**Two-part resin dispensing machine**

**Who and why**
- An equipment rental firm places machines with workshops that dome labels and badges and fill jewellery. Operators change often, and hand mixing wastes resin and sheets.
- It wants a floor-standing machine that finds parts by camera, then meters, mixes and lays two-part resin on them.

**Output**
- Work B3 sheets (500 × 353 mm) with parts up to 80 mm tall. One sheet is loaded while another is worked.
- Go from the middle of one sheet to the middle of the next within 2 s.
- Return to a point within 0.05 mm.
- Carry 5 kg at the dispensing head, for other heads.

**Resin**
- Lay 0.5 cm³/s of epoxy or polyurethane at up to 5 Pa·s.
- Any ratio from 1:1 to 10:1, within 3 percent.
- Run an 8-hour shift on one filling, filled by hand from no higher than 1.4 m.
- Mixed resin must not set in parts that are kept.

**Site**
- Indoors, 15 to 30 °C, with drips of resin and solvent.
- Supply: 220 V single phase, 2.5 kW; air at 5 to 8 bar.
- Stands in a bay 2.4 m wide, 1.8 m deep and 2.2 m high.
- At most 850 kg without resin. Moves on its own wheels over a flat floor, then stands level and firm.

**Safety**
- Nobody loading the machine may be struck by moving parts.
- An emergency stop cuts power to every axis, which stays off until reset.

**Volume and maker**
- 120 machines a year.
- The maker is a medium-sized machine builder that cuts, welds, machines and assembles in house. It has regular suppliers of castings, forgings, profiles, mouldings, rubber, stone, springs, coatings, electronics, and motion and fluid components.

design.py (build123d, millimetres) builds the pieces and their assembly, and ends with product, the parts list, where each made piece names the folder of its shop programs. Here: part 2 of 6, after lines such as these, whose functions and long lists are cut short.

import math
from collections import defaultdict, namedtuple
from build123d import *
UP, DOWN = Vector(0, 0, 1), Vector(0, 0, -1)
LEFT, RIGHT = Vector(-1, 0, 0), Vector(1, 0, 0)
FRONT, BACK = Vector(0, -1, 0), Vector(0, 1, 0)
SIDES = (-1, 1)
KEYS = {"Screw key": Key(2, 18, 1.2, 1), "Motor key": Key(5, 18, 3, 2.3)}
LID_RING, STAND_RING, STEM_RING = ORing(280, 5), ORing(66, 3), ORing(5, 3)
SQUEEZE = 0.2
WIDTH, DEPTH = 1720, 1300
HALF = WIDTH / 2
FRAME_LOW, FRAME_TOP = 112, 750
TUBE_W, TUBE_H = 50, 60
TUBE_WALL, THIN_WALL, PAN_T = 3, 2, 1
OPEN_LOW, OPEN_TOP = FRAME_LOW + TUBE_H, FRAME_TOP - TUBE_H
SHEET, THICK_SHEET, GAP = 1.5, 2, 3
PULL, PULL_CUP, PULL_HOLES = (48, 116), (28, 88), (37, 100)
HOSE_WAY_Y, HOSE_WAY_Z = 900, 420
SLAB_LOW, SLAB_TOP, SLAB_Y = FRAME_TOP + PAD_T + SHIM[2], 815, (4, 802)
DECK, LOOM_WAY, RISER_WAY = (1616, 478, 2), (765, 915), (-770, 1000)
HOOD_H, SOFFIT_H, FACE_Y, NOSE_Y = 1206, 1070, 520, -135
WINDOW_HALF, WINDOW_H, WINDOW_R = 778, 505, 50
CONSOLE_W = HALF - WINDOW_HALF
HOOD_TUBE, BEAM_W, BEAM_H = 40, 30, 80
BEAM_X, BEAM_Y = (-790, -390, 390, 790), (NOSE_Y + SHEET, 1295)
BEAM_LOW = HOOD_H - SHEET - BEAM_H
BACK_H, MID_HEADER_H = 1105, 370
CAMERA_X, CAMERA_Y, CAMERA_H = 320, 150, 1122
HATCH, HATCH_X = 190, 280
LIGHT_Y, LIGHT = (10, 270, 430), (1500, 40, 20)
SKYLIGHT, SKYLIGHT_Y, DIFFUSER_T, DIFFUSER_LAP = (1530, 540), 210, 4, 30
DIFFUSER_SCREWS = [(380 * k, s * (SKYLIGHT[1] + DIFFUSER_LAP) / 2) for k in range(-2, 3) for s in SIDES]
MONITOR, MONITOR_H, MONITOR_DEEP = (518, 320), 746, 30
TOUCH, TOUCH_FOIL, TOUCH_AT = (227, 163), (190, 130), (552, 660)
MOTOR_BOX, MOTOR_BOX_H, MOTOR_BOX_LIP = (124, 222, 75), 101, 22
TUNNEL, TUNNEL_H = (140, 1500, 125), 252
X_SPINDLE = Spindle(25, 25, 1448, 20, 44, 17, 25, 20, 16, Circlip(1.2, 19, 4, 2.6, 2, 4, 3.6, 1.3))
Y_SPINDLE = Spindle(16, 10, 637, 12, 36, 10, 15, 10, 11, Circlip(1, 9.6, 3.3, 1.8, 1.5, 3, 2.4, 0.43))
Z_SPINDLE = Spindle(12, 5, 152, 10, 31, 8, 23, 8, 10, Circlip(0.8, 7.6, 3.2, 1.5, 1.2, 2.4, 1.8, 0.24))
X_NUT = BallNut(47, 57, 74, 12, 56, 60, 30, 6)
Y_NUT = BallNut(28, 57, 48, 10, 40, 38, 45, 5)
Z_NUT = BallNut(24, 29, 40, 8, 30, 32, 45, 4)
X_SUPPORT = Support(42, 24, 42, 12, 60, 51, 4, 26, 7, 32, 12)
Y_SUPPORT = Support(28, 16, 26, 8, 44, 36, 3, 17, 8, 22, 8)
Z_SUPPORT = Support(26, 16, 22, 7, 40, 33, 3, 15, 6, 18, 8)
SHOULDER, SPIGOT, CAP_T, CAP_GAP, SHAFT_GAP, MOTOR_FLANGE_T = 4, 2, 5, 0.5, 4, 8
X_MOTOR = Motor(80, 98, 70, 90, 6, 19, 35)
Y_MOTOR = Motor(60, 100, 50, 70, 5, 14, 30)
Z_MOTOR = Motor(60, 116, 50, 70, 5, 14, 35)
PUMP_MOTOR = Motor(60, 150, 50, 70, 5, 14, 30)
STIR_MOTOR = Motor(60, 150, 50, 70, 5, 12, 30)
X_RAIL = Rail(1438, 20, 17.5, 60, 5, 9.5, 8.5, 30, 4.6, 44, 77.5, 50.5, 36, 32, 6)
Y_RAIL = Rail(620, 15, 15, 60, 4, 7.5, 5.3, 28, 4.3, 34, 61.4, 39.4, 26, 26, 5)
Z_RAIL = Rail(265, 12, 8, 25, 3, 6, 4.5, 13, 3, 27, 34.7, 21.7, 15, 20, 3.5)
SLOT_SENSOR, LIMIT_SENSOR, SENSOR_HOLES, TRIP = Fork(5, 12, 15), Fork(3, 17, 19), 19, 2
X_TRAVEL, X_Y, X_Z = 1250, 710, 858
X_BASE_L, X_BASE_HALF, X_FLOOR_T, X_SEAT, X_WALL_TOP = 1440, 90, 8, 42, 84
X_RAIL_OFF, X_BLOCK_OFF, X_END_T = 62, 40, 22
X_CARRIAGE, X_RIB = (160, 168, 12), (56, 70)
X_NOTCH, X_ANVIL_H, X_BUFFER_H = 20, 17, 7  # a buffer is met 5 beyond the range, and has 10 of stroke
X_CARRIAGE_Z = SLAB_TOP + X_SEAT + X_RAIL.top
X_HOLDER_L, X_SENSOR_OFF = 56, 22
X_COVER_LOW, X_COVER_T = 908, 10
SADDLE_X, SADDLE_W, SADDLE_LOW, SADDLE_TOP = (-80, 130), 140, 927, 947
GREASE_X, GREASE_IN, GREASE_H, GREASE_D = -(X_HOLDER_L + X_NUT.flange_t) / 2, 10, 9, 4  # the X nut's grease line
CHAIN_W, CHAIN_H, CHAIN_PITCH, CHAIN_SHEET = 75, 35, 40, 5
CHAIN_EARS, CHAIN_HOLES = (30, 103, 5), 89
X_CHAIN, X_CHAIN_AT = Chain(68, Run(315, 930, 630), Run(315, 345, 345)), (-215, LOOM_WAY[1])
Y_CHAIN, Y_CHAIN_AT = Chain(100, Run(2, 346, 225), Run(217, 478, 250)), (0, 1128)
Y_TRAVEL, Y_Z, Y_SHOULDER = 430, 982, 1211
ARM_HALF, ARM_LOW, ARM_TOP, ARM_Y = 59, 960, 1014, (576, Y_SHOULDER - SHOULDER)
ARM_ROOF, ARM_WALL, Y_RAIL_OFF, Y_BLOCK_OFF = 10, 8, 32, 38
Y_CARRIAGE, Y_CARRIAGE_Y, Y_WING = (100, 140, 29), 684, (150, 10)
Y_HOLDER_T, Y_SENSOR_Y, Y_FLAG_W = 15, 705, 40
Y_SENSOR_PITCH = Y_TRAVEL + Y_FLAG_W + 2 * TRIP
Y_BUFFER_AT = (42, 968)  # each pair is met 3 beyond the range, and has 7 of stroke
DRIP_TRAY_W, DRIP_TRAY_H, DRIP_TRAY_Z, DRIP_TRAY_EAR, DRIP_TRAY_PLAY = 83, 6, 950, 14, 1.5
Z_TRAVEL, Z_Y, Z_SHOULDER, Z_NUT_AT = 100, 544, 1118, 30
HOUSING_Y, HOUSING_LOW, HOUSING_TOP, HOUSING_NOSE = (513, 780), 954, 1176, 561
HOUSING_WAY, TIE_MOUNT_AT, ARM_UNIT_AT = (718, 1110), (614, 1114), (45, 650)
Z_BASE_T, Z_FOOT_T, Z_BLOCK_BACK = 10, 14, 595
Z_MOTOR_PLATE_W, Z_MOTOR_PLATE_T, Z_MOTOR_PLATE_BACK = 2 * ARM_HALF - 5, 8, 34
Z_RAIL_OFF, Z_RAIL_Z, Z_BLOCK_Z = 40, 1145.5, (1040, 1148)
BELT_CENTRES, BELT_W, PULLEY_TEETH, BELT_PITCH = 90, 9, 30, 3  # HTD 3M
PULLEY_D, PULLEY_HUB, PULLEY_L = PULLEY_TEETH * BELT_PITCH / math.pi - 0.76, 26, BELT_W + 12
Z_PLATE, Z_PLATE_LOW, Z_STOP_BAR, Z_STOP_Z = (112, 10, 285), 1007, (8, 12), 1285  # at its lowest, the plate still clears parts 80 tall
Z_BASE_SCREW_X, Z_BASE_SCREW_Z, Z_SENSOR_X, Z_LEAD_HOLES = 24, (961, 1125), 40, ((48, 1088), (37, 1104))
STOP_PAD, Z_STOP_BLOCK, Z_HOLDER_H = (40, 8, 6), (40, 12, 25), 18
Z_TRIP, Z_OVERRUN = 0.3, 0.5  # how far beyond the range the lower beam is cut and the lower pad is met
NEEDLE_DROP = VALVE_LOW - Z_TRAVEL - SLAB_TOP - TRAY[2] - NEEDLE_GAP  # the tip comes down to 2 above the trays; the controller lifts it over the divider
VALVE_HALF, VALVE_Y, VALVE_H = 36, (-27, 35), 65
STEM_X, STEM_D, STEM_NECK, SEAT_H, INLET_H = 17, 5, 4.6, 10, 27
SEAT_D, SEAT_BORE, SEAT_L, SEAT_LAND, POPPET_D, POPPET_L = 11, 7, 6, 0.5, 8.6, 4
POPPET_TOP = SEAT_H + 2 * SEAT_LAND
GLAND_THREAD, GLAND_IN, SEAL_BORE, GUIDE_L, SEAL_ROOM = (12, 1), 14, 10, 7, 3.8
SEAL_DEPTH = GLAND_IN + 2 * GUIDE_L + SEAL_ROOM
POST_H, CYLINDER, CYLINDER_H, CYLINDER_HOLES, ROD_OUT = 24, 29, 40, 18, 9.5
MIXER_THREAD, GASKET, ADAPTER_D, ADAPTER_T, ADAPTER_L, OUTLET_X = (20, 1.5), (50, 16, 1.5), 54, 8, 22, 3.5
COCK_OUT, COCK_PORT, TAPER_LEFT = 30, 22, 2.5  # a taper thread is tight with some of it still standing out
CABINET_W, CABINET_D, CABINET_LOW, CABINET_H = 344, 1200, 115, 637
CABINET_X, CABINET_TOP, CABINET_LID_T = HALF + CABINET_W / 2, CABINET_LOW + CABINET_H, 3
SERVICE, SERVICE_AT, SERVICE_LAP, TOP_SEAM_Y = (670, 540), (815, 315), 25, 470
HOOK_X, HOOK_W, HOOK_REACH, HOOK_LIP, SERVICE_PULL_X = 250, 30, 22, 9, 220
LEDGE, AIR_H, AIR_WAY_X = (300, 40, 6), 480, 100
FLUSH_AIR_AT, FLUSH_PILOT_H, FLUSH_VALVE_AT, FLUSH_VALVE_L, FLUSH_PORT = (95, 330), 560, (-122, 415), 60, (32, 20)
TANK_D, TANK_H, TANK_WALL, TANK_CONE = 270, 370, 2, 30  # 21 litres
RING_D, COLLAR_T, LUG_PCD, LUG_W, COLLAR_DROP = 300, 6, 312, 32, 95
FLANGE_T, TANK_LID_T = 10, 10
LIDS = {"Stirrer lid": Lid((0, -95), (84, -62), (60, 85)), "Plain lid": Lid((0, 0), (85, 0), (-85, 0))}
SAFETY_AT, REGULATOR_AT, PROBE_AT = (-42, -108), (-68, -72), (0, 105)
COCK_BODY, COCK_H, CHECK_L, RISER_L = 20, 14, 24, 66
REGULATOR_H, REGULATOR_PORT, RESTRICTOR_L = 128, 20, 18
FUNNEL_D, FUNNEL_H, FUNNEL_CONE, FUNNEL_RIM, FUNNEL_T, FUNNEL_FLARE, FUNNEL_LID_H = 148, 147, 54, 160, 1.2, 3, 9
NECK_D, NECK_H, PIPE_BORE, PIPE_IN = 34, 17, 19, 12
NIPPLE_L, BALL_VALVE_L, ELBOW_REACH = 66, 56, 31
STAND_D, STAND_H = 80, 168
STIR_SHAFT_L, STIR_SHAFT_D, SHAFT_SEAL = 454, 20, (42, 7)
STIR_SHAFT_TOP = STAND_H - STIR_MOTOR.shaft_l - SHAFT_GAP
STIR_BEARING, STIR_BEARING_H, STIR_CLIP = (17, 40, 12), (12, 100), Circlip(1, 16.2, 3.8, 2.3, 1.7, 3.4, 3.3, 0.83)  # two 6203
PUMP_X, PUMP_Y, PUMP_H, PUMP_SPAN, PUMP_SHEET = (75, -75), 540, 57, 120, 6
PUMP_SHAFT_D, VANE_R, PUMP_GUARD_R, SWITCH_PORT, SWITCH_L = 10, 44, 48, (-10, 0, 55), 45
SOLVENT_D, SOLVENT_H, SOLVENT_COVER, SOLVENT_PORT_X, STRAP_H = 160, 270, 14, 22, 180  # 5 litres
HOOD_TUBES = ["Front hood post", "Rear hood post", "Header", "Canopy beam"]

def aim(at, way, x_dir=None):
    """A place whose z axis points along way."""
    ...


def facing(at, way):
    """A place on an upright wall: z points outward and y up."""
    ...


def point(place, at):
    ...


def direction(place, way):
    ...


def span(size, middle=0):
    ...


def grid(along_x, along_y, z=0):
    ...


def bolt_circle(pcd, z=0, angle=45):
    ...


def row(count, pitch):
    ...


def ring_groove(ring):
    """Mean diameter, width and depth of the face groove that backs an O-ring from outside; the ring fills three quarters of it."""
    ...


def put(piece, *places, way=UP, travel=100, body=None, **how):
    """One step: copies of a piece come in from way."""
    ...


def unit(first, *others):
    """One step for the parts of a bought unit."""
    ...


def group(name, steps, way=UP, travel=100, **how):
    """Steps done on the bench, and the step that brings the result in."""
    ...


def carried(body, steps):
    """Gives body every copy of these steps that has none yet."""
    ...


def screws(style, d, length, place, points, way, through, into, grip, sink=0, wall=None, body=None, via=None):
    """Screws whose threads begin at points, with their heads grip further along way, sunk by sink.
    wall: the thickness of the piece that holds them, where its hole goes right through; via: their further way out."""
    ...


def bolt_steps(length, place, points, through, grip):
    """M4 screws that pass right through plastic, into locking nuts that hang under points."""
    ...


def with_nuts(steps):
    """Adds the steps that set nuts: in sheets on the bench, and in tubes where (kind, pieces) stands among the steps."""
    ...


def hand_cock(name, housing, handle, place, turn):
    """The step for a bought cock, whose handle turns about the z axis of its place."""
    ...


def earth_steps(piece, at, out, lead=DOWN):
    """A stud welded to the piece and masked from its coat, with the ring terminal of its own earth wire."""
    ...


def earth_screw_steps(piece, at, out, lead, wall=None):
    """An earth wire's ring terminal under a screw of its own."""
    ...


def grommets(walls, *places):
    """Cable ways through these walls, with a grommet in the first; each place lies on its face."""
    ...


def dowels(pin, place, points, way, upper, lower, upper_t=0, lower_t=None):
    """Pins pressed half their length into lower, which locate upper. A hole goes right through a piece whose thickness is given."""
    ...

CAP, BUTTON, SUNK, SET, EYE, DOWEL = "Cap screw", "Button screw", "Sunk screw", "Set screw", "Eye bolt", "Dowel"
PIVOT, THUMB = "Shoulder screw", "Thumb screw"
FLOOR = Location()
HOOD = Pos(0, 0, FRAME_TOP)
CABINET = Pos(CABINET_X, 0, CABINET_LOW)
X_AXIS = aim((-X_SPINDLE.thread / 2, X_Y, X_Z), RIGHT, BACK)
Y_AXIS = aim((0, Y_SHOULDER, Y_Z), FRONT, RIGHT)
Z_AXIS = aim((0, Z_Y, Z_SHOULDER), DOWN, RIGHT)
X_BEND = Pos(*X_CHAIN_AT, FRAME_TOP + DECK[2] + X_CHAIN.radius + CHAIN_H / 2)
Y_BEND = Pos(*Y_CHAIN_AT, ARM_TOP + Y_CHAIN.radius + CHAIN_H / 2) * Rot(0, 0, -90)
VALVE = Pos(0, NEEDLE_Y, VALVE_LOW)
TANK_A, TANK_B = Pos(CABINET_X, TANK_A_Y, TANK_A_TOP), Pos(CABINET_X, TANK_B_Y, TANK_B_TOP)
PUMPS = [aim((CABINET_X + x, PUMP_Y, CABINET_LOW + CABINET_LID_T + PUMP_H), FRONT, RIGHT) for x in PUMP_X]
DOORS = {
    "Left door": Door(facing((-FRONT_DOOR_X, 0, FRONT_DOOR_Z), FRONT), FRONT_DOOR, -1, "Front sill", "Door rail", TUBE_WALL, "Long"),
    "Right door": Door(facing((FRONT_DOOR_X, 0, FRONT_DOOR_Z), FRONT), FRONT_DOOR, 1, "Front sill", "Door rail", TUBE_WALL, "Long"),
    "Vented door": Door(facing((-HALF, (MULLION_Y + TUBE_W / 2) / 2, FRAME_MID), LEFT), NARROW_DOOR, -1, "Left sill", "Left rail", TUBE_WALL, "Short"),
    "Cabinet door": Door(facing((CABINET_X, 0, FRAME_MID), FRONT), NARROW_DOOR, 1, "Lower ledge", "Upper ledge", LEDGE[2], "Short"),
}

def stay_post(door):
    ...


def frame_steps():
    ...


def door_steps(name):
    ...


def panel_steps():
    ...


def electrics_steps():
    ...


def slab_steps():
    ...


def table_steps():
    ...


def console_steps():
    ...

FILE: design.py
def hood_steps():
    post_x, front, rear = HALF - SHEET - HOOD_TUBE / 2, FACE_Y + SHEET + HOOD_TUBE / 2, DEPTH - SHEET - HOOD_TUBE / 2
    face, back = HOOD * facing((0, FACE_Y, 0), FRONT), HOOD * facing((0, DEPTH, 0), BACK)
    monitor, touch = face * Pos(0, MONITOR_H, 0), face * Pos(*TOUCH_AT, 0)
    tunnel = back * Pos(0, TUNNEL_H, 0) * Rot(0, 0, 90)
    box = HOOD * facing((-HALF, X_Y, MOTOR_BOX_H), LEFT)
    diffuser = HOOD * Pos(0, SKYLIGHT_Y, SOFFIT_H - DIFFUSER_T)
    roof = HOOD * Pos(0, 0, HOOD_H)
    header_h, bolts_y = BEAM_LOW - HOOD_TUBE / 2, (610, 900, 1200)
    steps = group("hood", [
        put("Left hood side", HOOD * Pos(-HALF, 0, 0)),
        put("Hood face", face, way=RIGHT),
        put("Right hood side", HOOD * Pos(HALF, 0, 0), way=RIGHT),
        put("Front hood post", *[HOOD * Pos(s * post_x, front, BEAM_LOW) for s in SIDES], travel=1250),
        put("Rear hood post", *[HOOD * Pos(s * post_x, rear, BEAM_LOW) for s in SIDES], way=BACK),
        put("Monitor bracket", monitor, way=BACK, travel=800),
        put("Header", *[HOOD * Pos(0, y, h) for y, h in ((front, WINDOW_H + 5 + HOOD_TUBE / 2), (front, header_h), (rear, header_h), (rear, MID_HEADER_H))], way=BACK, travel=100),
        put("Left console", HOOD * Pos(CONSOLE_W / 2 - HALF, 0, 0), way=FRONT, travel=700),
        put("Right console", HOOD * Pos(HALF - CONSOLE_W / 2, 0, 0), way=FRONT, travel=700),
        put("Soffit", HOOD * Pos(0, SKYLIGHT_Y, SOFFIT_H), way=FRONT, travel=700),
        put("Fascia", HOOD * Pos(0, NOSE_Y, SOFFIT_H), way=FRONT),
        put("Canopy beam", *[HOOD * Pos(x, sum(BEAM_Y) / 2, BEAM_LOW + BEAM_H / 2) for x in BEAM_X]),
        *earth_steps("Left hood side", (SHEET - HALF, RISER_WAY[1] + 18, FRAME_TOP + 120), RIGHT),
        ("Rivet", HOOD_TUBES),
    ], UP, 700)
    steps += [
        screws(BUTTON, 6, 16, HOOD, [(TUBE_W / 2 - HALF, y, 0) for y in bolts_y], UP, "Left hood side", "Left rail", SHEET, wall=TUBE_WALL),
        screws(BUTTON, 6, 16, HOOD, [(HALF - TUBE_W / 2, y, 0) for y in bolts_y], UP, "Right hood side", "Right rail", SHEET, wall=TUBE_WALL),
        put("Motor box", box, way=LEFT),
        screws(BUTTON, 3, 5, box * Pos(0, 36, 0), grid(MOTOR_BOX[0] + 40, 120), UP, "Motor box", "Left hood side", SHEET, wall=SHEET),
        screws(BUTTON, 3, 5, box, [(x, (MOTOR_BOX[1] + MOTOR_BOX_LIP) / 2 + 2, 0) for x in row(2, 96)], UP, "Motor box", "Left hood side", SHEET, wall=SHEET),
        put("Light bar", *[HOOD * Pos(0, y, BEAM_LOW) for y in LIGHT_Y], path=[(0, 0, -150), (0, -700, 0)]),
        screws(BUTTON, 4, 16, HOOD, [(x, y, BEAM_LOW) for x in BEAM_X[1:3] for y in LIGHT_Y], DOWN, "Light bar", "Canopy beam", 4, sink=LIGHT[2] - 4, wall=THIN_WALL, via=DOWN * 80),
    ]
    for side in SIDES:
        at = HOOD * Pos(side * CAMERA_X, CAMERA_Y, CAMERA_H) * Rot(0, 0, 90 - 90 * side)
        beam = BEAM_X[2] - BEAM_W / 2 - CAMERA_X
        steps += [
            put("Camera bracket", at, travel=150),
            screws(BUTTON, 4, 12, at, [(beam, 35, z) for z in (18, 48)], LEFT, "Camera bracket", "Canopy beam", 2, wall=THIN_WALL),
            put("Camera", at, way=DOWN, travel=150),
            screws(BUTTON, 3, 6, at, [(0, 14.5, z) for z in (14, 34)], BACK, [], "Camera", 2),
        ]
    hatches = [roof * Pos(s * HATCH_X, CAMERA_Y, 0) for s in SIDES]
    return steps + [
        put("Diffuser", diffuser, path=[(0, 0, -60), (0, -700, 0)]),
        screws(BUTTON, 4, 8, diffuser, [(*at, DIFFUSER_T) for at in DIFFUSER_SCREWS], DOWN, "Diffuser", "Soffit", DIFFUSER_T, wall=SHEET),
        put("Monitor", monitor, way=FRONT, travel=750),
        screws(BUTTON, 4, 10, monitor, grid(100, 100, -MONITOR_DEEP), DOWN, "Monitor bracket", "Monitor", SHEET),  # VESA 100
        unit(put("Touch panel", touch, way=FRONT, travel=750), put("Touch glass", touch)),
        screws(BUTTON, 3, 5, touch, grid(TOUCH[0] - 12, TOUCH[1] - 12), DOWN, "Hood face", "Touch panel", SHEET, wall=4.5),
        put("Hood back", back, way=BACK, travel=150),
        screws(BUTTON, 4, 12, back, [(s * post_x, BACK_H / 2 + h, -SHEET) for s in SIDES for h in row(4, 330)], UP, "Hood back", "Rear hood post", SHEET, wall=THIN_WALL),
        put("Arm tunnel", tunnel, way=BACK, travel=150),
        screws(BUTTON, 3, 5, tunnel, [(s * (TUNNEL[0] / 2 + 20), y, 0) for s in SIDES for y in row(4, 470)], UP, "Arm tunnel", "Hood back", SHEET, wall=SHEET),
        put("Roof", roof, travel=150),
        screws(BUTTON, 4, 12, roof, [(x, y, -SHEET) for x in BEAM_X for y in (-70, 540, 1150)], UP, "Roof", "Canopy beam", SHEET, wall=THIN_WALL),
        put("Camera hatch", *hatches),
        *[screws(BUTTON, 3, 5, at, grid(HATCH - 20, HATCH - 20), UP, "Camera hatch", "Roof", SHEET, wall=SHEET) for at in hatches],
    ]


def ball_valve_step(name, at, shut, way=UP):
    handle = at * aim((0, -30, BALL_VALVE_L / 2), FRONT, UP if shut else RIGHT)
    return hand_cock(name, put("Ball valve", at, way=way), "Ball valve handle", handle, 90)


def tank_steps(part, at):
    """A welded tank with its outlet cock and strainer."""
    outlet = at * Pos(0, 0, -TANK_H - TANK_CONE)
    cock = outlet * Pos(0, 0, -NECK_H - BALL_VALVE_L)
    return [
        put("Tank shell", at),
        put("Tank collar", at * Pos(0, 0, -COLLAR_DROP), travel=150),
        put("Tank flange", at),
        put("Tank bottom", outlet, way=DOWN),
        put("Pipe neck", outlet, way=DOWN),
        ball_valve_step(f"outlet cock {part}", cock, shut=False, way=DOWN),
        put("Strainer", cock, way=DOWN),
    ]


def vent_steps(name, at):
    """A tank's three-way cock, with a check valve in its air port so that no tank breathes into another."""
    port = at * aim((0, COCK_BODY / 2, COCK_H), BACK)
    return [hand_cock(name, put("Vent cock", at), "Vent handle", at, 90), put("Check valve", port, way=direction(port, UP), travel=15)]


def lid_steps(at, lid):
    """The lid of a tank with its fittings."""
    top = at * Pos(0, 0, TANK_LID_T)
    return [
        put("Lid ring", at * Pos(0, 0, -ring_groove(LID_RING)[2] / 2)),
        put(lid, at),
        screws(EYE, 10, 20, at, bolt_circle(LUG_PCD), UP, lid, "Tank flange", TANK_LID_T, wall=FLANGE_T),
        put("Level probe", top * Pos(*PROBE_AT, 0), travel=400),
        put("Safety valve", top * Pos(*SAFETY_AT, 0)),
        put("Pipe nipple", top * Pos(*LIDS[lid].fill, 0)),
    ]


def stirrer_steps(stand):
    """The shaft runs in two bearings in the stand, and the gear motor only turns it."""
    motor, shaft = stand * aim((0, 0, STAND_H), DOWN, LEFT), stand * Pos(0, 0, STIR_SHAFT_TOP)
    lower, upper = (unit(put("Stirrer outer ring", stand * Pos(0, 0, h), travel=130), put("Stirrer inner ring", stand * Pos(0, 0, h), body="stirrer")) for h in STIR_BEARING_H)
    return [
        put("Stirrer stand", stand),
        *group("stirrer shaft", [put("Stirrer shaft", shaft, body="stirrer"), lower], DOWN, 150),
        put("Shaft seal", stand, way=DOWN, travel=350),
        upper,
        put("Stirrer circlip", stand * Pos(0, 0, STIR_BEARING_H[1] + STIR_BEARING[2]), body="stirrer"),
        put("Stirrer coupling", motor * Pos(0, 0, STIR_MOTOR.shaft_l + SHAFT_GAP / 2), body="stirrer"),
        unit(put("Stirrer motor", motor), put("Stirrer motor shaft", motor, body="stirrer")),
        screws(CAP, 5, 16, motor, bolt_circle(STIR_MOTOR.pcd), DOWN, "Stirrer motor", "Stirrer stand", MOTOR_FLANGE_T),
    ]


def flush_steps(back):
    """The solvent stands under 2 bar and is let go by an air-worked valve, so that no flush vents the tank. The solenoid is outside the cabinet"""
    pot = CABINET * Pos(0, CABINET_D - SHEET - SOLVENT_D / 2, CABINET_LID_T)
    strap, cover = CABINET * Pos(0, CABINET_D - SHEET, STRAP_H), pot * Pos(0, 0, SOLVENT_H + SOLVENT_COVER)
    valve, pilot = CABINET * facing((FLUSH_VALVE_AT[0], CABINET_D - SHEET, FLUSH_VALVE_AT[1]), FRONT), back * Pos(AIR_WAY_X, FLUSH_PILOT_H, 0)
    return [
        put("Flush valve", valve, way=FRONT),
        screws(BUTTON, 4, 8, valve, [(s * 12, 0, 0) for s in SIDES], DOWN, "Cabinet back", "Flush valve", SHEET),
        put("Solenoid valve", pilot, way=BACK),
        screws(CAP, 3, 25, pilot, [(s * 12, 0, 0) for s in SIDES], UP, "Solenoid valve", "Cabinet back", 18, wall=SHEET),
        put("Tank strap", strap, path=[(0, -200, 0), (0, 0, 500)]),
        screws(BUTTON, 3, 5, strap, [(s * (SOLVENT_D / 2 + 22), 0, 0) for s in SIDES], FRONT, "Tank strap", "Cabinet back", SHEET, wall=SHEET),
        *group("solvent tank", [
            put("Solvent tank", pot),
            *vent_steps("solvent vent", cover * Pos(SOLVENT_PORT_X, 0, 0) * Rot(0, 0, -90)),
            *earth_screw_steps("Solvent tank", point(cover, (-8, -28, 0)), UP, FRONT),
        ], UP, 700),
    ]


def service_steps():
    cover = CABINET * facing((CABINET_W / 2, *SERVICE_AT), RIGHT)
    pulls = [cover * Pos(s * SERVICE_PULL_X, 0, SHEET) * Rot(0, 0, 90) for s in SIDES]
    return [
        *group("service cover", [
            put("Service cover", cover),
            put("Door pull", *pulls, way=RIGHT),
            *[screws(BUTTON, 3, 6, pull, grid(*PULL_HOLES), UP, "Door pull", "Service cover", 2.5, wall=SHEET) for pull in pulls],
        ], path=[(0, 0, HOOK_LIP), (100, 0, 0)]),
        screws(THUMB, 4, 8, cover, grid(SERVICE[0] + SERVICE_LAP, SERVICE[1] - 100), UP, "Service cover", "Cabinet outer wall", SHEET, wall=SHEET),
    ]


def funnel_steps(name, at):
    neck = at * Pos(0, 0, NECK_H)
    brim = FUNNEL_H + FUNNEL_T * math.cos(math.atan2(2 * FUNNEL_FLARE, FUNNEL_RIM - FUNNEL_D))
    return [*group(name, [put("Funnel", neck), put("Pipe neck", neck, way=DOWN)], UP, 200), put("Funnel lid", neck * Pos(0, 0, brim - FUNNEL_LID_H))]


def pump_steps(name, at, sockets_turn):
    coupling = at * Pos(0, 0, PUMP_MOTOR.shaft_l - PUMP_SPAN + SHAFT_GAP / 2)
    vane, motor = at * Pos(0, 0, -28), at * Pos(0, 0, -PUMP_SPAN) * Rot(0, 0, sockets_turn)
    sensor = at * aim((0, PUMP_SHEET - PUMP_H, -27), BACK, RIGHT)
    return [
        *group(name, [
            put("Pump bracket", at),
            *sensor_steps(sensor, "Pump bracket", PUMP_SHEET),
            put("Pump vane", vane, body=name),
            unit(put("Gear pump", at, way=FRONT), put("Pump shaft", at, body=name)),
            screws(CAP, 5, 16, at, bolt_circle(PUMP_MOTOR.pcd), UP, "Gear pump", "Pump bracket", 10, wall=PUMP_SHEET),
            put("Pressure switch", at * Pos(SWITCH_PORT), way=FRONT),
            screws(SET, 4, 6, vane, [(0, 11, 8)], BACK, [], "Pump vane", 0, wall=7, body=name),
            put("Pump coupling", coupling, way=BACK, travel=120, body=name),
            unit(put("Pump motor", motor, way=BACK), put("Pump motor shaft", motor, body=name)),
            screws(CAP, 5, 14, motor, bolt_circle(PUMP_MOTOR.pcd), DOWN, "Pump motor", "Pump bracket", MOTOR_FLANGE_T, wall=PUMP_SHEET),
        ], path=[(0, 0, 20), (0, 30, 0), (0, 0, 700)]),
        screws(BUTTON, 5, 12, at, [(s * 32, -PUMP_H, z) for s in SIDES for z in (-48, -88)], BACK, "Pump bracket", "Cabinet floor", PUMP_SHEET, wall=CABINET_LID_T),
        put("Pump guard", at, travel=700),
        screws(BUTTON, 3, 6, at, [(0, PUMP_GUARD_R, z) for z in span(PUMP_SPAN - PUMP_SHEET, -PUMP_SPAN / 2)], BACK, "Pump guard", "Pump bracket", SHEET),
    ]


def sensor_steps(at, seat, wall=None, sensor="Slot sensor"):
    holes = [(s * SENSOR_HOLES / 2, 0, 0) for s in SIDES]
    return [put(sensor, at, way=direction(at, UP), travel=60), screws(CAP, 3, 8, at, holes, UP, sensor, seat, 3, wall=wall)]


def cabinet_steps():
    half, back = CABINET_W / 2, CABINET * facing((0, CABINET_D, 0), BACK)
    air_units = [back * Pos(0, AIR_H, 0), back * Pos(*FLUSH_AIR_AT, 0)]
    top = Pos(CABINET_X, 0, CABINET_TOP - CABINET_LID_T)
    stand, lid_b = TANK_A * Pos(0, 0, TANK_LID_T), TANK_B * Pos(0, 0, TANK_LID_T)
    ports_a, ports_b = LIDS.values()
    paddle = stand * Pos(0, 0, STIR_SHAFT_TOP - STIR_SHAFT_L)
    cock_a, cock_b = stand * Pos(*ports_a.fill, NIPPLE_L), lid_b * Pos(*ports_b.fill, NIPPLE_L)
    elbow = cock_a * Pos(0, 0, BALL_VALVE_L)
    collar_bolts, hangers_y = bolt_circle(LUG_PCD, -COLLAR_DROP - COLLAR_T), (100, 470, 800, 1100)
    lid_a = lid_steps(TANK_A, "Stirrer lid")
    lid_a[1:2] = group("stirrer", [
        lid_a[1],
        put("Stand ring", stand * Pos(0, 0, -ring_groove(STAND_RING)[2] / 2)),
        *group("stirrer drive", stirrer_steps(stand), UP, 400),
        screws(CAP, 6, 20, stand, bolt_circle(56), DOWN, "Stirrer lid", "Stirrer stand", TANK_LID_T),
        put("Paddle", paddle, way=DOWN, body="stirrer"),
        screws(CAP, 4, 10, paddle, [(s * 5, 0, 0) for s in SIDES], DOWN, "Paddle", "Stirrer shaft", 2, body="stirrer"),
    ], UP, 500)
    return [
        *group("cabinet", [
            put("Cabinet floor", CABINET),
            put("Cabinet inner wall", CABINET * Pos(-half, 0, 0), way=LEFT),
            put("Tank shelf", TANK_B * Pos(0, 0, -COLLAR_DROP - COLLAR_T), way=RIGHT, travel=400),
            put("Cabinet outer wall", CABINET * Pos(half, 0, 0), way=RIGHT),
            put("Cabinet front", CABINET, way=FRONT),
            put("Lower ledge", Pos(CABINET_X, SHEET, OPEN_LOW - LEDGE[2]), way=BACK, travel=1250),
            stay_post(DOORS["Cabinet door"]),
            put("Upper ledge", Pos(CABINET_X, SHEET, OPEN_TOP), way=BACK, travel=1250),
            put("Cabinet back", back, way=BACK),
            *earth_steps("Cabinet inner wall", (HALF + SHEET, HOSE_WAY_Y + 90, HOSE_WAY_Z + 100), RIGHT),
            grommets(["Cabinet inner wall", "Right panel"], facing((HALF + SHEET, HOSE_WAY_Y, HOSE_WAY_Z), RIGHT)),
            grommets(["Cabinet back"], back * Pos(AIR_WAY_X, AIR_H, 0)),
        ], RIGHT),
        screws(BUTTON, 6, 16, FLOOR, [(HALF, y, FRAME_TOP - TUBE_H / 2 - 5) for y in hangers_y], RIGHT, "Cabinet inner wall", "Right rail", SHEET, wall=TUBE_WALL),
        screws(BUTTON, 6, 16, FLOOR, [(HALF, y, FRAME_LOW + TUBE_H / 2 + 5) for y in hangers_y], RIGHT, "Cabinet inner wall", "Right sill", SHEET, wall=TUBE_WALL, via=RIGHT * 30),
        *pump_steps("pump A", PUMPS[0], 90),
        *pump_steps("pump B", PUMPS[1], -90),
        *flush_steps(back),
        put("Air service unit", *air_units, way=BACK),
        *[screws(BUTTON, 4, 8, at, [(s * 15, 0, 0) for s in SIDES], DOWN, "Cabinet back", "Air service unit", SHEET) for at in air_units],
        *group("tank B", [*tank_steps("B", TANK_B), *lid_steps(TANK_B, "Plain lid"), put("Riser", *[lid_b * Pos(*at, 0) for at in ports_b[1:]])], UP, 700),
        screws(CAP, 6, 10, TANK_B, collar_bolts, DOWN, "Tank shelf", "Tank collar", CABINET_LID_T, wall=COLLAR_T, via=DOWN * 310),
        *door_steps("Cabinet door"),
        *group("cabinet top", [
            put("Cabinet top", top),
            grommets(["Cabinet top"], top * Pos(0, HOSE_WAY_Y, CABINET_LID_T)),
            *group("tank A", tank_steps("A", TANK_A), UP, 500),
            screws(CAP, 6, 10, TANK_A, collar_bolts, DOWN, "Cabinet top", "Tank collar", CABINET_LID_T, wall=COLLAR_T),
        ], UP, 500),
        *lid_a,
        unit(put("Tank regulator", stand * Pos(*REGULATOR_AT, 0), travel=350), put("Tank gauge", stand * Pos(*REGULATOR_AT, 0))),
        put("Restrictor", stand * Pos(*REGULATOR_AT, 0) * aim((0, REGULATOR_PORT, REGULATOR_H), BACK), way=BACK, travel=20),
        *vent_steps("vent A", stand * Pos(*ports_a.vent, 0) * Rot(0, 0, 135)),
        *vent_steps("vent B", lid_b * Pos(*ports_b.vent, RISER_L)),
        put("Pressure gauge", stand * Pos(*ports_a.gauge, 0) * Rot(0, 0, 90), lid_b * Pos(*ports_b.gauge, RISER_L)),
        ball_valve_step("filling cock A", cock_a, shut=True),
        ball_valve_step("filling cock B", cock_b, shut=True),
        put("Pipe elbow", elbow),
        put("Pipe elbow", elbow * aim((0, -ELBOW_REACH, ELBOW_REACH), FRONT, LEFT), way=FRONT),
        *funnel_steps("funnel A", elbow * Pos(0, -2 * ELBOW_REACH, 2 * ELBOW_REACH)),
        *funnel_steps("funnel B", cock_b * Pos(0, 0, BALL_VALVE_L)),
        put("Cabinet hatch", top, path=[(0, 0, 4), (0, -300, 0)]),
        put("Rear hatch", top, path=[(0, 0, 4), (0, 25, 0), (400, 0, 0)]),
        *[screws(BUTTON, 3, 6, top, [(s * (half - 11), y, 0) for y in (190, 250, 330, 440, 500, 860, 1160)], UP, ["Cabinet hatch", "Rear hatch", "Cabinet top"], wall, CABINET_LID_T, wall=SHEET)
          for s, wall in zip(SIDES, ("Cabinet inner wall", "Cabinet outer wall"))],
        *service_steps(),
    ]


def motor_face(spindle, motor):
    """How far behind the screw's shoulder the motor's flange lies."""
    return spindle.journal_l + spindle.end_l + SHAFT_GAP + motor.shaft_l


def rail_steps(axis, rail, places, length, seat, wall):
    holes = [(x, 0, 0) for x in row(int((rail.length - rail.head) // rail.pitch) + 1, rail.pitch)]
    return [
        put(f"{axis} rail", *places, way=direction(places[0], UP)),
        *[screws(CAP, rail.bolt, length, at, holes, UP, [], seat, rail.h - rail.sink, sink=rail.sink, wall=wall) for at in places],
    ]


def block_screws(axis, rail, blocks, length, through, thickness):
    grip = length - rail.deep + 0.5
    return [screws(CAP, rail.bolt, length, at, grid(rail.along, rail.across, rail.top), UP, through, f"{axis} guide block", grip, sink=thickness - grip, wall=rail.deep) for at in blocks]


def fixed_bearing_steps(axis, at, support):
    """The angular-contact pair: its outer rings under a cap, its inner rings under spacer and lock nut."""
    out, turning, mouth = direction(at, DOWN), f"{axis} screw", -support.width - SPIGOT
    return [
        unit(put(f"{axis} thrust outer ring", at, way=out), put(f"{axis} thrust inner ring", at, body=turning)),
        put(f"{axis} bearing cap", at * Pos(0, 0, mouth), way=out),
        screws(CAP, support.cap_bolt, 12, at, bolt_circle(support.cap_pcd, mouth), DOWN, f"{axis} bearing cap", f"{axis} bearing block", CAP_GAP + CAP_T),
        put(f"{axis} spacer", at * Pos(0, 0, -support.width), way=out, body=turning),
        put(f"{axis} lock nut", at * Pos(0, 0, -support.width - support.spacer_l), way=out, body=turning),
    ]


def tail_bearing_steps(axis, at, spindle, support):
    out, turning, seat = direction(at, UP), f"{axis} screw", at * Pos(0, 0, spindle.thread)
    return [
        unit(put(f"{axis} tail outer ring", seat, way=out, travel=40), put(f"{axis} tail inner ring", seat, body=turning)),
        put(f"{axis} circlip", seat * Pos(0, 0, support.tail_w), way=out, travel=40, body=turning),
    ]


def direct_drive_steps(axis, at, spindle, support, motor, coupling, length, sockets_turn):
    out, turning, face = direction(at, DOWN), f"{axis} screw", motor_face(spindle, motor)
    mouth = -support.width - SPIGOT
    flange = at * Pos(0, 0, -face) * Rot(0, 0, sockets_turn)
    return [
        put(coupling, at * Pos(0, 0, motor.shaft_l + SHAFT_GAP / 2 - face), way=out, body=turning),
        put(f"{axis} motor mount", at * Pos(0, 0, mouth), way=out, travel=150),
        unit(put(f"{axis} motor", flange, way=out), put(f"{axis} rotor", flange, body=turning)),
        screws(CAP, motor.bolt, length, at, bolt_circle(motor.pcd, mouth), DOWN, [f"{axis} motor", f"{axis} motor mount"], f"{axis} bearing block", face + mouth + MOTOR_FLANGE_T),
    ]


def x_axis_steps():
    base, carriage, saddle = Pos(0, X_Y, SLAB_TOP), Pos(0, X_Y, X_CARRIAGE_Z), Pos(0, X_Y, SADDLE_LOW)
    rails = [base * Pos(0, s * X_RAIL_OFF, X_SEAT) for s in SIDES]
    blocks = [at * Pos(s * X_BLOCK_OFF, 0, 0) for at in rails for s in SIDES]
    nut = X_AXIS * Pos(0, 0, (X_SPINDLE.thread - X_HOLDER_L) / 2)
    flag = carriage * Pos(0, X_SENSOR_OFF, X_CARRIAGE[2])
    end_x, rib, cover = X_BASE_L / 2, sum(X_RIB) / 2, Pos(0, X_Y, X_COVER_LOW)
    steps = [
        put("X base", base),
        screws(BUTTON, 8, 20, base, [(x, s * 28, 0) for x in row(6, 260) for s in SIDES], UP, "X base", "Slab", X_FLOOR_T),
        *rail_steps("X", X_RAIL, rails, 18, "X base", 10),
        put("X guide block", *blocks, way=RIGHT, travel=1000, body="saddle"),
        *group("X screw", [
            unit(put("X ball screw", X_AXIS, body="X screw"), put("X ball nut", nut, body="saddle")),
            put("X nut holder", nut, way=RIGHT, travel=800, body="saddle"),
            screws(CAP, 6, 22, nut, bolt_circle(X_NUT.pcd, 0, X_NUT.angle), DOWN, "X ball nut", "X nut holder", X_NUT.flange_t, body="saddle"),
        ]),
    ]
    for side, name, thickness, length in ((-1, "X bearing block", SHOULDER + X_SUPPORT.width + SPIGOT, 35), (1, "X end block", X_END_T, 25)):
        out, inside = RIGHT * side, side * end_x
        steps += [
            dowels("Dowel", base, [(inside, s * 82, 21) for s in SIDES], out, name, "X base"),
            *group(name, [
                put(name, X_AXIS * Pos(0, 0, X_SPINDLE.thread * (side > 0))),
                put("Buffer", aim((inside, X_Y - X_SENSOR_OFF, X_CARRIAGE_Z + X_BUFFER_H), -out), way=-out),
                *sensor_steps(aim((inside, X_Y + X_SENSOR_OFF, X_CARRIAGE_Z + X_CARRIAGE[2] + SHEET / 2), -out, BACK), name, sensor="Limit sensor"),
            ], out, 250),
            screws(CAP, 6, length, base, [(inside, s * 82, z) for s in SIDES for z in (10, 32)], out, name, "X base", thickness - 7, sink=7),
        ]
    return steps + [
        *fixed_bearing_steps("X", X_AXIS, X_SUPPORT),
        *tail_bearing_steps("X", X_AXIS, X_SPINDLE, X_SUPPORT),
        *direct_drive_steps("X", X_AXIS, X_SPINDLE, X_SUPPORT, X_MOTOR, "Large coupling", 100, 180),
        *carried("saddle", [
            put("X carriage", carriage),
            *block_screws("X", X_RAIL, blocks, 12, "X carriage", X_CARRIAGE[2]),
            screws(CAP, 6, 16, carriage, [(x, s * 31, 0) for x in (2, 18) for s in SIDES], UP, "X carriage", "X nut holder", 5.5, sink=6.5),
            put("X flag", flag),
            screws(BUTTON, 3, 8, flag, [(s * 45, 0, 0) for s in SIDES], UP, "X flag", "X carriage", SHEET, wall=X_CARRIAGE[2]),
        ]),
        put("X cover", cover),
        *[screws(BUTTON, 4, 8, cover, [(side * (end_x + X_END_T / 2), s * 40, 0) for s in SIDES], UP, "X cover", end, THIN_WALL, sink=X_COVER_T - THIN_WALL)
          for side, end in zip(SIDES, ("X bearing block", "X end block"))],
        *earth_screw_steps("X end block", (end_x + X_END_T, X_Y + 50, X_Z), RIGHT, BACK),
        put("Rear guard", base * Pos(0, X_BASE_HALF, 0)),
        screws(BUTTON, 4, 6, base, [(x, X_BASE_HALF, 60) for x in row(4, 440)], BACK, "Rear guard", "X base", SHEET, wall=4),
        *carried("saddle", [
            dowels("Dowel", saddle, [(-s * 30, s * rib, 0) for s in SIDES], UP, "Saddle", "X carriage", SADDLE_TOP - SADDLE_LOW),
            put("Saddle", saddle),
            screws(CAP, 6, 25, saddle, [(x, s * rib, 0) for x in row(3, 60) for s in SIDES], UP, "Saddle", "X carriage", 13, sink=7),
            put("Grease nipple", saddle * aim((GREASE_X, -SADDLE_W / 2, GREASE_H), FRONT), way=FRONT, travel=30),
        ]),
    ]


def z_drive_steps():
    nut, block_top = Z_AXIS * Pos(0, 0, Z_NUT_AT) * Rot(0, 180, 0), Z_SHOULDER + Z_SUPPORT.width + SPIGOT
    block_low, back_y = Z_SHOULDER - SHOULDER, (HOUSING_NOSE + ARM_Y[0]) / 2
    motor = Pos(0, Z_Y + BELT_CENTRES, block_top)
    pulley_z = Z_SHOULDER + Z_SPINDLE.journal_l + 1
    pulleys = {"Screw": (Pos(0, Z_Y, pulley_z), Z_SPINDLE.end_d, "Z screw"), "Motor": (Pos(0, Z_Y + BELT_CENTRES, pulley_z), Z_MOTOR.shaft, "Z rotor")}
    flag = Pos(Z_NUT.flange_d / 2, Z_Y, Z_SHOULDER - Z_NUT_AT)
    foot = Pos(0, Z_Y, HOUSING_LOW)
    steps = [
        dowels("Small dowel", FLOOR, [(s * 22, HOUSING_NOSE, Z_BASE_SCREW_Z[0]) for s in SIDES], FRONT, "Z foot block", "Arm end plate"),
        *group("Z screw", [
            unit(put("Z ball screw", Z_AXIS, body="Z screw"), put("Z ball nut", nut, body="head")),
            put("Z nut holder", nut, body="head"),
            screws(BUTTON, 4, 14, nut, bolt_circle(Z_NUT.pcd), DOWN, "Z ball nut", "Z nut holder", Z_NUT.flange_t, body="head"),
            put("Stop pad", Pos(0, HOUSING_Y[0] + Z_BASE_T + STOP_PAD[1] / 2, Z_SHOULDER - Z_NUT_AT + Z_HOLDER_H), body="head"),
            put("Z flag", flag, way=RIGHT, body="head"),
            screws(BUTTON, 3, 6, flag, [(0, -16.5, z) for z in (4, 11.5)], RIGHT, "Z flag", "Z nut holder", SHEET, body="head"),
            *group("Z bearing block", [put("Z bearing block", Z_AXIS), *sensor_steps(aim((Z_SENSOR_X, Z_Y, block_low), DOWN, RIGHT), "Z bearing block")]),
            *fixed_bearing_steps("Z", Z_AXIS, Z_SUPPORT),
            *tail_bearing_steps("Z", Z_AXIS, Z_SPINDLE, Z_SUPPORT),
            *group("Z foot block", [put("Z foot block", foot), *sensor_steps(foot * Pos(Z_SENSOR_X, 0, Z_FOOT_T), "Z foot block")], DOWN),
        ], FRONT),
        dowels("Dowel", FLOOR, [(s * 28, back_y, block_low) for s in SIDES], UP, "Z bearing block", "Arm end plate", block_top - block_low),
        screws(CAP, 5, 25, FLOOR, [(s * 45, back_y, block_low) for s in SIDES], UP, "Z bearing block", "Arm end plate", 16, sink=6),
        screws(CAP, 5, 40, FLOOR, [(s * 40, HOUSING_NOSE, Z_BASE_SCREW_Z[0]) for s in SIDES], FRONT, "Z foot block", "Arm end plate", 30, sink=8, wall=ARM_Y[0] - HOUSING_NOSE),
        *group("Z motor", [
            put("Z motor plate", motor),
            unit(put("Z motor", motor, way=DOWN), put("Z rotor", motor, body="Z rotor")),
            screws(CAP, 5, 16, motor, bolt_circle(Z_MOTOR.pcd), DOWN, "Z motor", "Z motor plate", MOTOR_FLANGE_T, wall=Z_MOTOR_PLATE_T),
        ], UP, 200),
        screws(CAP, 5, 16, FLOOR, [(s * 26, Z_BLOCK_BACK - 12, block_top) for s in SIDES], UP, [], "Z bearing block", Z_MOTOR_PLATE_T),
    ]
    for name, (at, bore, body) in pulleys.items():
        key, hub = KEYS[f"{name} key"], PULLEY_HUB / 2
        floor = bore / 2 - key.in_shaft
        steps += [
            put(f"{name} key", at * aim((floor, 0, PULLEY_L / 2), RIGHT, UP), way=RIGHT, travel=20, body=body),
            put(f"{name} pulley", at, body=body),
            *[screws(SET, 4, 4, at, [way * hub + UP * 4], way, [], f"{name} pulley", tip + 4 - hub, wall=hub + 1 - bore / 2, body=body)
              for way, tip in ((RIGHT, floor + key.side), (FRONT, bore / 2))],
        ]
    guard = motor * Pos(0, Z_MOTOR_PLATE_BACK, 0)
    return steps + [
        put("Z belt", Pos(0, Z_Y, pulley_z + 10), in_place="wound"),  # endless: slipped over the flanges with the motor plate slack
        put("Belt guard", guard, way=BACK),
        screws(BUTTON, 3, 8, guard, [(s * 44, 0, Z_MOTOR_PLATE_T / 2) for s in SIDES], BACK, "Belt guard", "Z motor plate", SHEET),
    ]


def z_slide_steps():
    plate_back, base_back = HOUSING_Y[0] - Z_RAIL.top, HOUSING_Y[0] + Z_BASE_T
    rails = [aim((s * Z_RAIL_OFF, plate_back, Z_RAIL_Z), BACK, UP) for s in SIDES]
    blocks = [at * Pos(z - Z_RAIL_Z, 0, 0) for at in rails for z in Z_BLOCK_Z]
    stop = Pos(0, plate_back, Z_STOP_Z)
    landing = Pos(0, HOUSING_Y[0], Z_STOP_Z - Z_STOP_BAR[1] / 2 - Z_TRAVEL - Z_OVERRUN - STOP_PAD[2])
    return [
        dowels("Small dowel", FLOOR, [(s * 48, base_back, Z_BASE_SCREW_Z[1]) for s in SIDES], FRONT, "Z base", "Z bearing block", Z_BASE_T),
        *group("Z slide", [
            *carried("head", [put("Z plate", Pos(0, plate_back, Z_PLATE_LOW)), *rail_steps("Z", Z_RAIL, rails, 12, "Z plate", Z_PLATE[1])]),
            put("Z guide block", *blocks, way=DOWN, travel=250),
            put("Z stop bar", stop, way=BACK, body="head"),
            screws(CAP, 4, 12, stop, [(x, 0, 0) for x in row(4, 30)], FRONT, "Z plate", "Z stop bar", 5.5, sink=4.5, wall=Z_STOP_BAR[0], body="head"),
            *group("Z base", [
                put("Z base", Pos(0, HOUSING_Y[0], HOUSING_LOW)),
                put("Z stop block", landing, way=FRONT),
                screws(CAP, 5, 14, landing, [(x, 0, -Z_STOP_BLOCK[2] / 2) for x in row(3, 13)], BACK, "Z base", "Z stop block", 4.5, sink=5.5, wall=Z_STOP_BLOCK[1]),
                put("Stop pad", landing * Pos(0, STOP_PAD[1] / 2 - Z_STOP_BLOCK[1], 0)),
            ], BACK),
            *block_screws("Z", Z_RAIL, blocks, 8, "Z base", Z_BASE_T),
        ], FRONT),
        *[screws(CAP, 5, 12, FLOOR, [(s * Z_BASE_SCREW_X, base_back, z) for s in SIDES], FRONT, "Z base", seat, 4.5, sink=5.5)
          for z, seat in zip(Z_BASE_SCREW_Z, ("Z foot block", "Z bearing block"))],
        screws(CAP, 5, 14, FLOOR, [(s * 11, plate_back, Z_SHOULDER - Z_NUT_AT + 10.5) for s in SIDES], FRONT, "Z plate", "Z nut holder", 4.5, sink=5.5, body="head"),
    ]

def arm_end_steps(piece, place, y, out):
    """A plate that closes one end of the arm, on its dowels, with a pair of buffers."""
    buffers = [aim((s * Y_BUFFER_AT[0], y, Y_BUFFER_AT[1]), -out) for s in SIDES]
    return [
        dowels("Small dowel", FLOOR, [(s * (ARM_HALF - ARM_WALL / 2), y, Y_Z + 5) for s in SIDES], out, piece, "Arm"),
        *group(piece, [put(piece, place), put("Small buffer", *buffers, way=-out)], out),
    ]


def arm_steps():
    arm, carriage = Pos(0, sum(ARM_Y) / 2, ARM_TOP), Pos(0, Y_CARRIAGE_Y, SADDLE_TOP)
    rails = [arm * aim((s * Y_RAIL_OFF, 0, -ARM_ROOF), DOWN, BACK) for s in SIDES]
    blocks = [at * Pos(Y_CARRIAGE_Y - sum(ARM_Y) / 2 + s * Y_BLOCK_OFF, 0, 0) for at in rails for s in SIDES]
    nut = aim((0, Y_CARRIAGE_Y - Y_CARRIAGE[1] / 2 - Y_HOLDER_T, Y_Z), BACK, LEFT)
    ports = [(s * x, z) for s in SIDES for x, z in ((ARM_HALF - 11, ARM_TOP - ARM_ROOF / 2), (ARM_HALF - ARM_WALL / 2, ARM_LOW + 14))]
    wing_x = Y_WING[0] / 2 - 8
    solenoid, box = Pos(*ARM_UNIT_AT, ARM_TOP) * Rot(0, 0, 90), Pos(-ARM_UNIT_AT[0], ARM_UNIT_AT[1], ARM_TOP)
    module = [
        put("Arm", arm),
        *rail_steps("Y", Y_RAIL, rails, 18, "Arm", ARM_ROOF),
        *carried("saddle", [
            put("Y guide block", *blocks, way=FRONT, travel=250),
            put("Y carriage", carriage, way=DOWN),
            *block_screws("Y", Y_RAIL, blocks, 20, "Y carriage", Y_CARRIAGE[2]),
            *group("Y screw", [
                unit(put("Y ball screw", Y_AXIS, body="Y screw"), put("Y ball nut", nut)),
                put("Y nut holder", nut, way=BACK, travel=700),
                screws(BUTTON, 5, 20, nut, bolt_circle(Y_NUT.pcd), DOWN, "Y ball nut", "Y nut holder", Y_NUT.flange_t, wall=Y_HOLDER_T),
            ], FRONT, 750),
            screws(CAP, 5, 20, carriage, [(s * 29, -Y_CARRIAGE[1] / 2, 18) for s in SIDES], FRONT, "Y nut holder", "Y carriage", 9.5, sink=5.5),
        ]),
        *arm_end_steps("Y bearing block", Y_AXIS, ARM_Y[1], BACK),
        screws(CAP, 4, 30, FLOOR, [(x, ARM_Y[1], z) for x, z in ports], BACK, "Y bearing block", "Arm", SHOULDER + Y_SUPPORT.width + SPIGOT),
        *fixed_bearing_steps("Y", Y_AXIS, Y_SUPPORT),
        *direct_drive_steps("Y", Y_AXIS, Y_SPINDLE, Y_SUPPORT, Y_MOTOR, "Small coupling", 85, 90),
        *arm_end_steps("Arm end plate", Pos(0, ARM_Y[0], Y_Z), ARM_Y[0], FRONT),
        screws(CAP, 4, 25, FLOOR, [(x, ARM_Y[0], z) for x, z in ports], FRONT, "Arm end plate", "Arm", ARM_Y[0] - HOUSING_NOSE),
        *tail_bearing_steps("Y", Y_AXIS, Y_SPINDLE, Y_SUPPORT),
        put("Drip tray", Pos(0, sum(ARM_Y) / 2, DRIP_TRAY_Z), way=DOWN),
        *[screws(BUTTON, 3, 6, FLOOR, [(s * 12, y + side * DRIP_TRAY_EAR / 2, DRIP_TRAY_Z) for s in SIDES], DOWN, "Drip tray", end, PAN_T)
          for side, y, end in zip(SIDES, (ARM_Y[0], ARM_Y[1] + Y_SUPPORT.width / 2), ("Arm end plate", "Y bearing block"))],
        *sensor_steps(aim((-ARM_HALF, Y_SENSOR_Y, Y_Z), LEFT, BACK), "Arm", ARM_WALL),
        *sensor_steps(aim((-ARM_HALF, Y_SENSOR_Y + Y_SENSOR_PITCH, Y_Z), LEFT, BACK), "Arm", ARM_WALL),
        put("Solenoid valve", solenoid),
        screws(CAP, 3, 25, solenoid, [(s * 12, 0, 0) for s in SIDES], UP, "Solenoid valve", "Arm", 18),
        put("Sensor box", box),
        screws(CAP, 3, 25, box, [(0, s * 38, 0) for s in SIDES], UP, "Sensor box", "Arm", 18),
        *z_drive_steps(),
        *z_slide_steps(),
    ]
    flag = Pos(SADDLE_X[0], Y_SENSOR_Y + TRIP + Y_FLAG_W / 2, SADDLE_LOW)
    return carried("saddle", [
        dowels("Dowel", carriage, [(s * wing_x, 13, 0) for s in SIDES], UP, "Y carriage", "Saddle", Y_WING[1]),
        *group("arm", carried("arm", module)),
        screws(CAP, 6, 20, carriage, [(s * wing_x, y, 0) for s in SIDES for y in (-24, 56)], UP, "Y carriage", "Saddle", Y_WING[1], wall=SADDLE_TOP - SADDLE_LOW),
        put("Y flag", flag, way=LEFT),
        screws(BUTTON, 3, 6, flag, [(0, s * 8, 10) for s in SIDES], LEFT, "Y flag", "Saddle", THICK_SHEET),
    ])


def chain_holes(chain, side):
    """The holes of an end bracket, on the underside of its ears."""
    run = chain.upper if side > 0 else chain.lower
    return [(run.end - CHAIN_EARS[0] / 2, s * CHAIN_HOLES / 2, side * (chain.radius + CHAIN_H / 2) - CHAIN_EARS[2] * (side > 0)) for s in SIDES]


def x_chain_steps():
    bracket = Pos(SADDLE_X[1] - 20, X_Y + SADDLE_W / 2, FRAME_TOP + DECK[2] + 2 * X_CHAIN.radius + CHAIN_H)
    return [
        unit(put("X chain lower run", X_BEND, travel=200), put("X chain bend", X_BEND, body="X chain"), put("X chain upper run", X_BEND, body="saddle")),
        screws(BUTTON, 4, 10, X_BEND, chain_holes(X_CHAIN, -1), UP, "X chain lower run", "Deck", CHAIN_EARS[2], wall=DECK[2]),
        *carried("saddle", [
            put("Chain bracket", bracket),
            screws(CAP, 5, 14, bracket, [(s * 11, 0, 16) for s in SIDES], BACK, "Chain bracket", "Saddle", CHAIN_SHEET),
            *bolt_steps(16, X_BEND, chain_holes(X_CHAIN, 1), ["Chain bracket", "X chain upper run"], CHAIN_SHEET + CHAIN_EARS[2]),
        ]),
    ]


def y_chain_steps():
    post = Pos(SADDLE_X[1], Y_CHAIN_AT[1] - Y_CHAIN.upper.end + 35, SADDLE_TOP)
    cover = Pos(0, HOUSING_Y[0], HOUSING_TOP)
    return [
        *carried("arm", [
            *[put("Z cover side", cover * Pos(s * (ARM_HALF + SHEET / 2), 0, 0), way=RIGHT * s) for s in SIDES],
            *[grommets(["Z cover side"], facing((s * (ARM_HALF + SHEET), *HOUSING_WAY), RIGHT * s)) for s in SIDES],
            *[screws(BUTTON, 4, 8, FLOOR, [(s * ARM_HALF, y, z)], RIGHT * s, "Z cover side", seat, SHEET)
              for s in SIDES for y, z, seat in ((Z_Y + 6, Z_BASE_SCREW_Z[0], "Z foot block"), (Z_BLOCK_BACK - 8, Z_BASE_SCREW_Z[1] - 4, "Z bearing block"))],
            *[step for s in SIDES for at in [facing((s * ARM_HALF, *TIE_MOUNT_AT), RIGHT * s)]
              for step in (put("Tie mount", at, way=LEFT * s, travel=15), screws(BUTTON, 4, 6, at, [(0, 0, 0)], UP, "Z cover side", "Tie mount", SHEET, wall=6))],
            put("Z cover lid", cover),
            *[screws(BUTTON, 3, 5, cover, [(s * ARM_HALF, y, -11) for y in (25, 140, 255)], RIGHT * s, "Z cover side", "Z cover lid", SHEET, wall=SHEET) for s in SIDES],
            unit(put("Y chain lower run", Y_BEND, travel=300), put("Y chain bend", Y_BEND, body="Y chain"), put("Y chain upper run", Y_BEND, body="saddle")),
            screws(BUTTON, 4, 12, Y_BEND, chain_holes(Y_CHAIN, -1), UP, "Y chain lower run", "Arm", CHAIN_EARS[2]),
        ]),
        *carried("saddle", [
            put("Chain post", post, way=RIGHT, travel=300),
            screws(CAP, 6, 16, post, [(-25, s * 22, 0) for s in SIDES], UP, "Chain post", "Saddle", CHAIN_SHEET, wall=SADDLE_TOP - SADDLE_LOW),
            *bolt_steps(16, Y_BEND, chain_holes(Y_CHAIN, 1), ["Chain post", "Y chain upper run"], CHAIN_SHEET + CHAIN_EARS[2]),
        ]),
    ]


def valve_steps():
    stems = [VALVE * Pos(s * STEM_X, 0, 0) for s in SIDES]
    mixer = VALVE * Pos(0, 0, -ADAPTER_L)
    bench = [put("Valve block", VALVE), put("Valve seat", *[at * Pos(0, 0, SEAT_H) for at in stems], way=DOWN, travel=30)]
    for side, at, part in zip(SIDES, stems, "AB"):
        body, top, cylinder = f"stem {part}", at * Pos(0, 0, VALVE_H), at * Pos(0, 0, VALVE_H + POST_H)
        cock = VALVE * facing((side * VALVE_HALF, 0, INLET_H), RIGHT * side)
        port = VALVE * Pos(side * (VALVE_HALF + COCK_OUT), 0, INLET_H)
        bench += [
            put("Stem guide", top * Pos(0, 0, -SEAL_DEPTH)),
            put("Stem ring", top * Pos(0, 0, -GLAND_IN - GUIDE_L - SEAL_ROOM / 2)),
            put("Stem guide", top * Pos(0, 0, -GLAND_IN - GUIDE_L)),
            put("Gland", top),
            put("Cylinder post", *[top * Pos(p) for p in grid(CYLINDER_HOLES, CYLINDER_HOLES)]),
            *group(body, [
                unit(put("Air cylinder", cylinder), put("Piston rod", cylinder, body=body)),
                put("Valve stem", at * Pos(0, 0, POPPET_TOP), way=DOWN, body=body),
                put("Air elbow", *[cylinder * aim((0, -CYLINDER / 2, z), FRONT, RIGHT * side) for z in (8, CYLINDER_H - 8)], way=FRONT),
            ], UP, 200),
            screws(CAP, 3, 70, top, grid(CYLINDER_HOLES, CYLINDER_HOLES), UP, "Air cylinder", "Valve block", POST_H + CYLINDER_H),
            put("Poppet", at * Pos(0, 0, POPPET_TOP), way=DOWN, travel=30, body=body),
            screws(BUTTON, 3, 10, at, [(0, 0, POPPET_TOP)], DOWN, "Poppet", "Valve stem", POPPET_L, body=body, via=DOWN * 10),
            hand_cock(f"inlet cock {part}", put("Inlet cock", cock, way=RIGHT * side), "Inlet handle", cock, 180),
            *[put("Hose elbow", port * aim(way * COCK_PORT, way, BACK), way=way, travel=30) for way in (UP, DOWN)],
        ]
    return carried("head", [
        dowels("Small dowel", VALVE, [(s * 24, VALVE_Y[1], 32 + s * 24) for s in SIDES], FRONT, "Valve block", "Z plate", lower_t=Z_PLATE[1]),
        *group("valve", bench + [
            put("Outlet gasket", VALVE * Pos(0, 0, -SQUEEZE * GASKET[2]), way=DOWN),
            put("Mixer adapter", VALVE, way=DOWN),
            screws(CAP, 4, 16, VALVE, grid(18, 34), DOWN, "Mixer adapter", "Valve block", ADAPTER_T),
        ], FRONT, 550),
        screws(CAP, 5, 60, VALVE, [(0, VALVE_Y[1], z) for z in (18, 46)], FRONT, "Valve block", "Z plate", 51, sink=11, wall=Z_PLATE[1]),
        *group("mixer", [
            put("Mixing tube", mixer),
            put("Mixer nut", mixer, way=DOWN, travel=150),
            put("Needle", VALVE * Pos(0, 0, -NEEDLE_DROP), way=DOWN),
        ], path=[(0, 0, -20), (0, -550, 0)]),
    ])


ORDER = with_nuts([
    *frame_steps(), *door_steps("Left door"), *door_steps("Right door"), *door_steps("Vented door"), *electrics_steps(), *slab_steps(),
    *x_axis_steps(), *x_chain_steps(), *arm_steps(), *y_chain_steps(), *table_steps(), *valve_steps(),
    *hood_steps(), *console_steps(), *panel_steps(), *cabinet_steps(),
])


# ---------------------------------------------------------------- Features
# Each adds to, or cuts from, the part that is being built.

THREADS = defaultdict(dict)
SKETCH_PLANE = {"x": (Plane.YZ, RIGHT), "y": (Plane.XZ, BACK), "z": (Plane.XY, UP)}


def corners(us, vs, radius=0):
    return [(us[0], vs[0], radius), (us[1], vs[0], radius), (us[1], vs[1], radius), (us[0], vs[1], radius)]


def both_halves(half):
    """A symmetric outline from the corners of its right half."""
    return half + [(-u, *rest) for u, *rest in reversed(half)]


def sketch(points):
    """A face through corners (u, v) or (u, v, radius)."""
    spots, ends, edges = [Vector(p[0], p[1]) for p in points], [], []
    for k, (corner, p) in enumerate(zip(spots, points)):
        radius = p[2] if len(p) > 2 else 0
        before, after = (spots[k - 1] - corner).normalized(), (spots[(k + 1) % len(spots)] - corner).normalized()
        half_angle = math.radians(before.get_angle(after)) / 2
        setback = radius / math.tan(half_angle)
        ends.append((corner + before * setback, corner + after * setback))
        if radius:
            crown = corner + (before + after).normalized() * (radius / math.sin(half_angle) - radius)
            edges.append(Edge.make_three_point_arc(ends[-1][0], crown, ends[-1][1]))
    edges += [Edge.make_line(ends[k - 1][1], ends[k][0]) for k in range(len(ends)) if (ends[k - 1][1] - ends[k][0]).length > 1e-6]
    return Face(Wire.combine(edges)[0])


def prism(axis, points, along, mode=Mode.ADD):
    """Extrudes the sketch through points along x, y or z; the points give the other two coordinates."""
    plane, way = SKETCH_PLANE[axis]
    extrude(Pos(way * min(along)) * plane.location * sketch(points), amount=abs(along[1] - along[0]), dir=way, mode=mode)


def block(xs, ys, zs, radius=0, mode=Mode.ADD):
    prism("z", corners(xs, ys, radius), zs, mode)
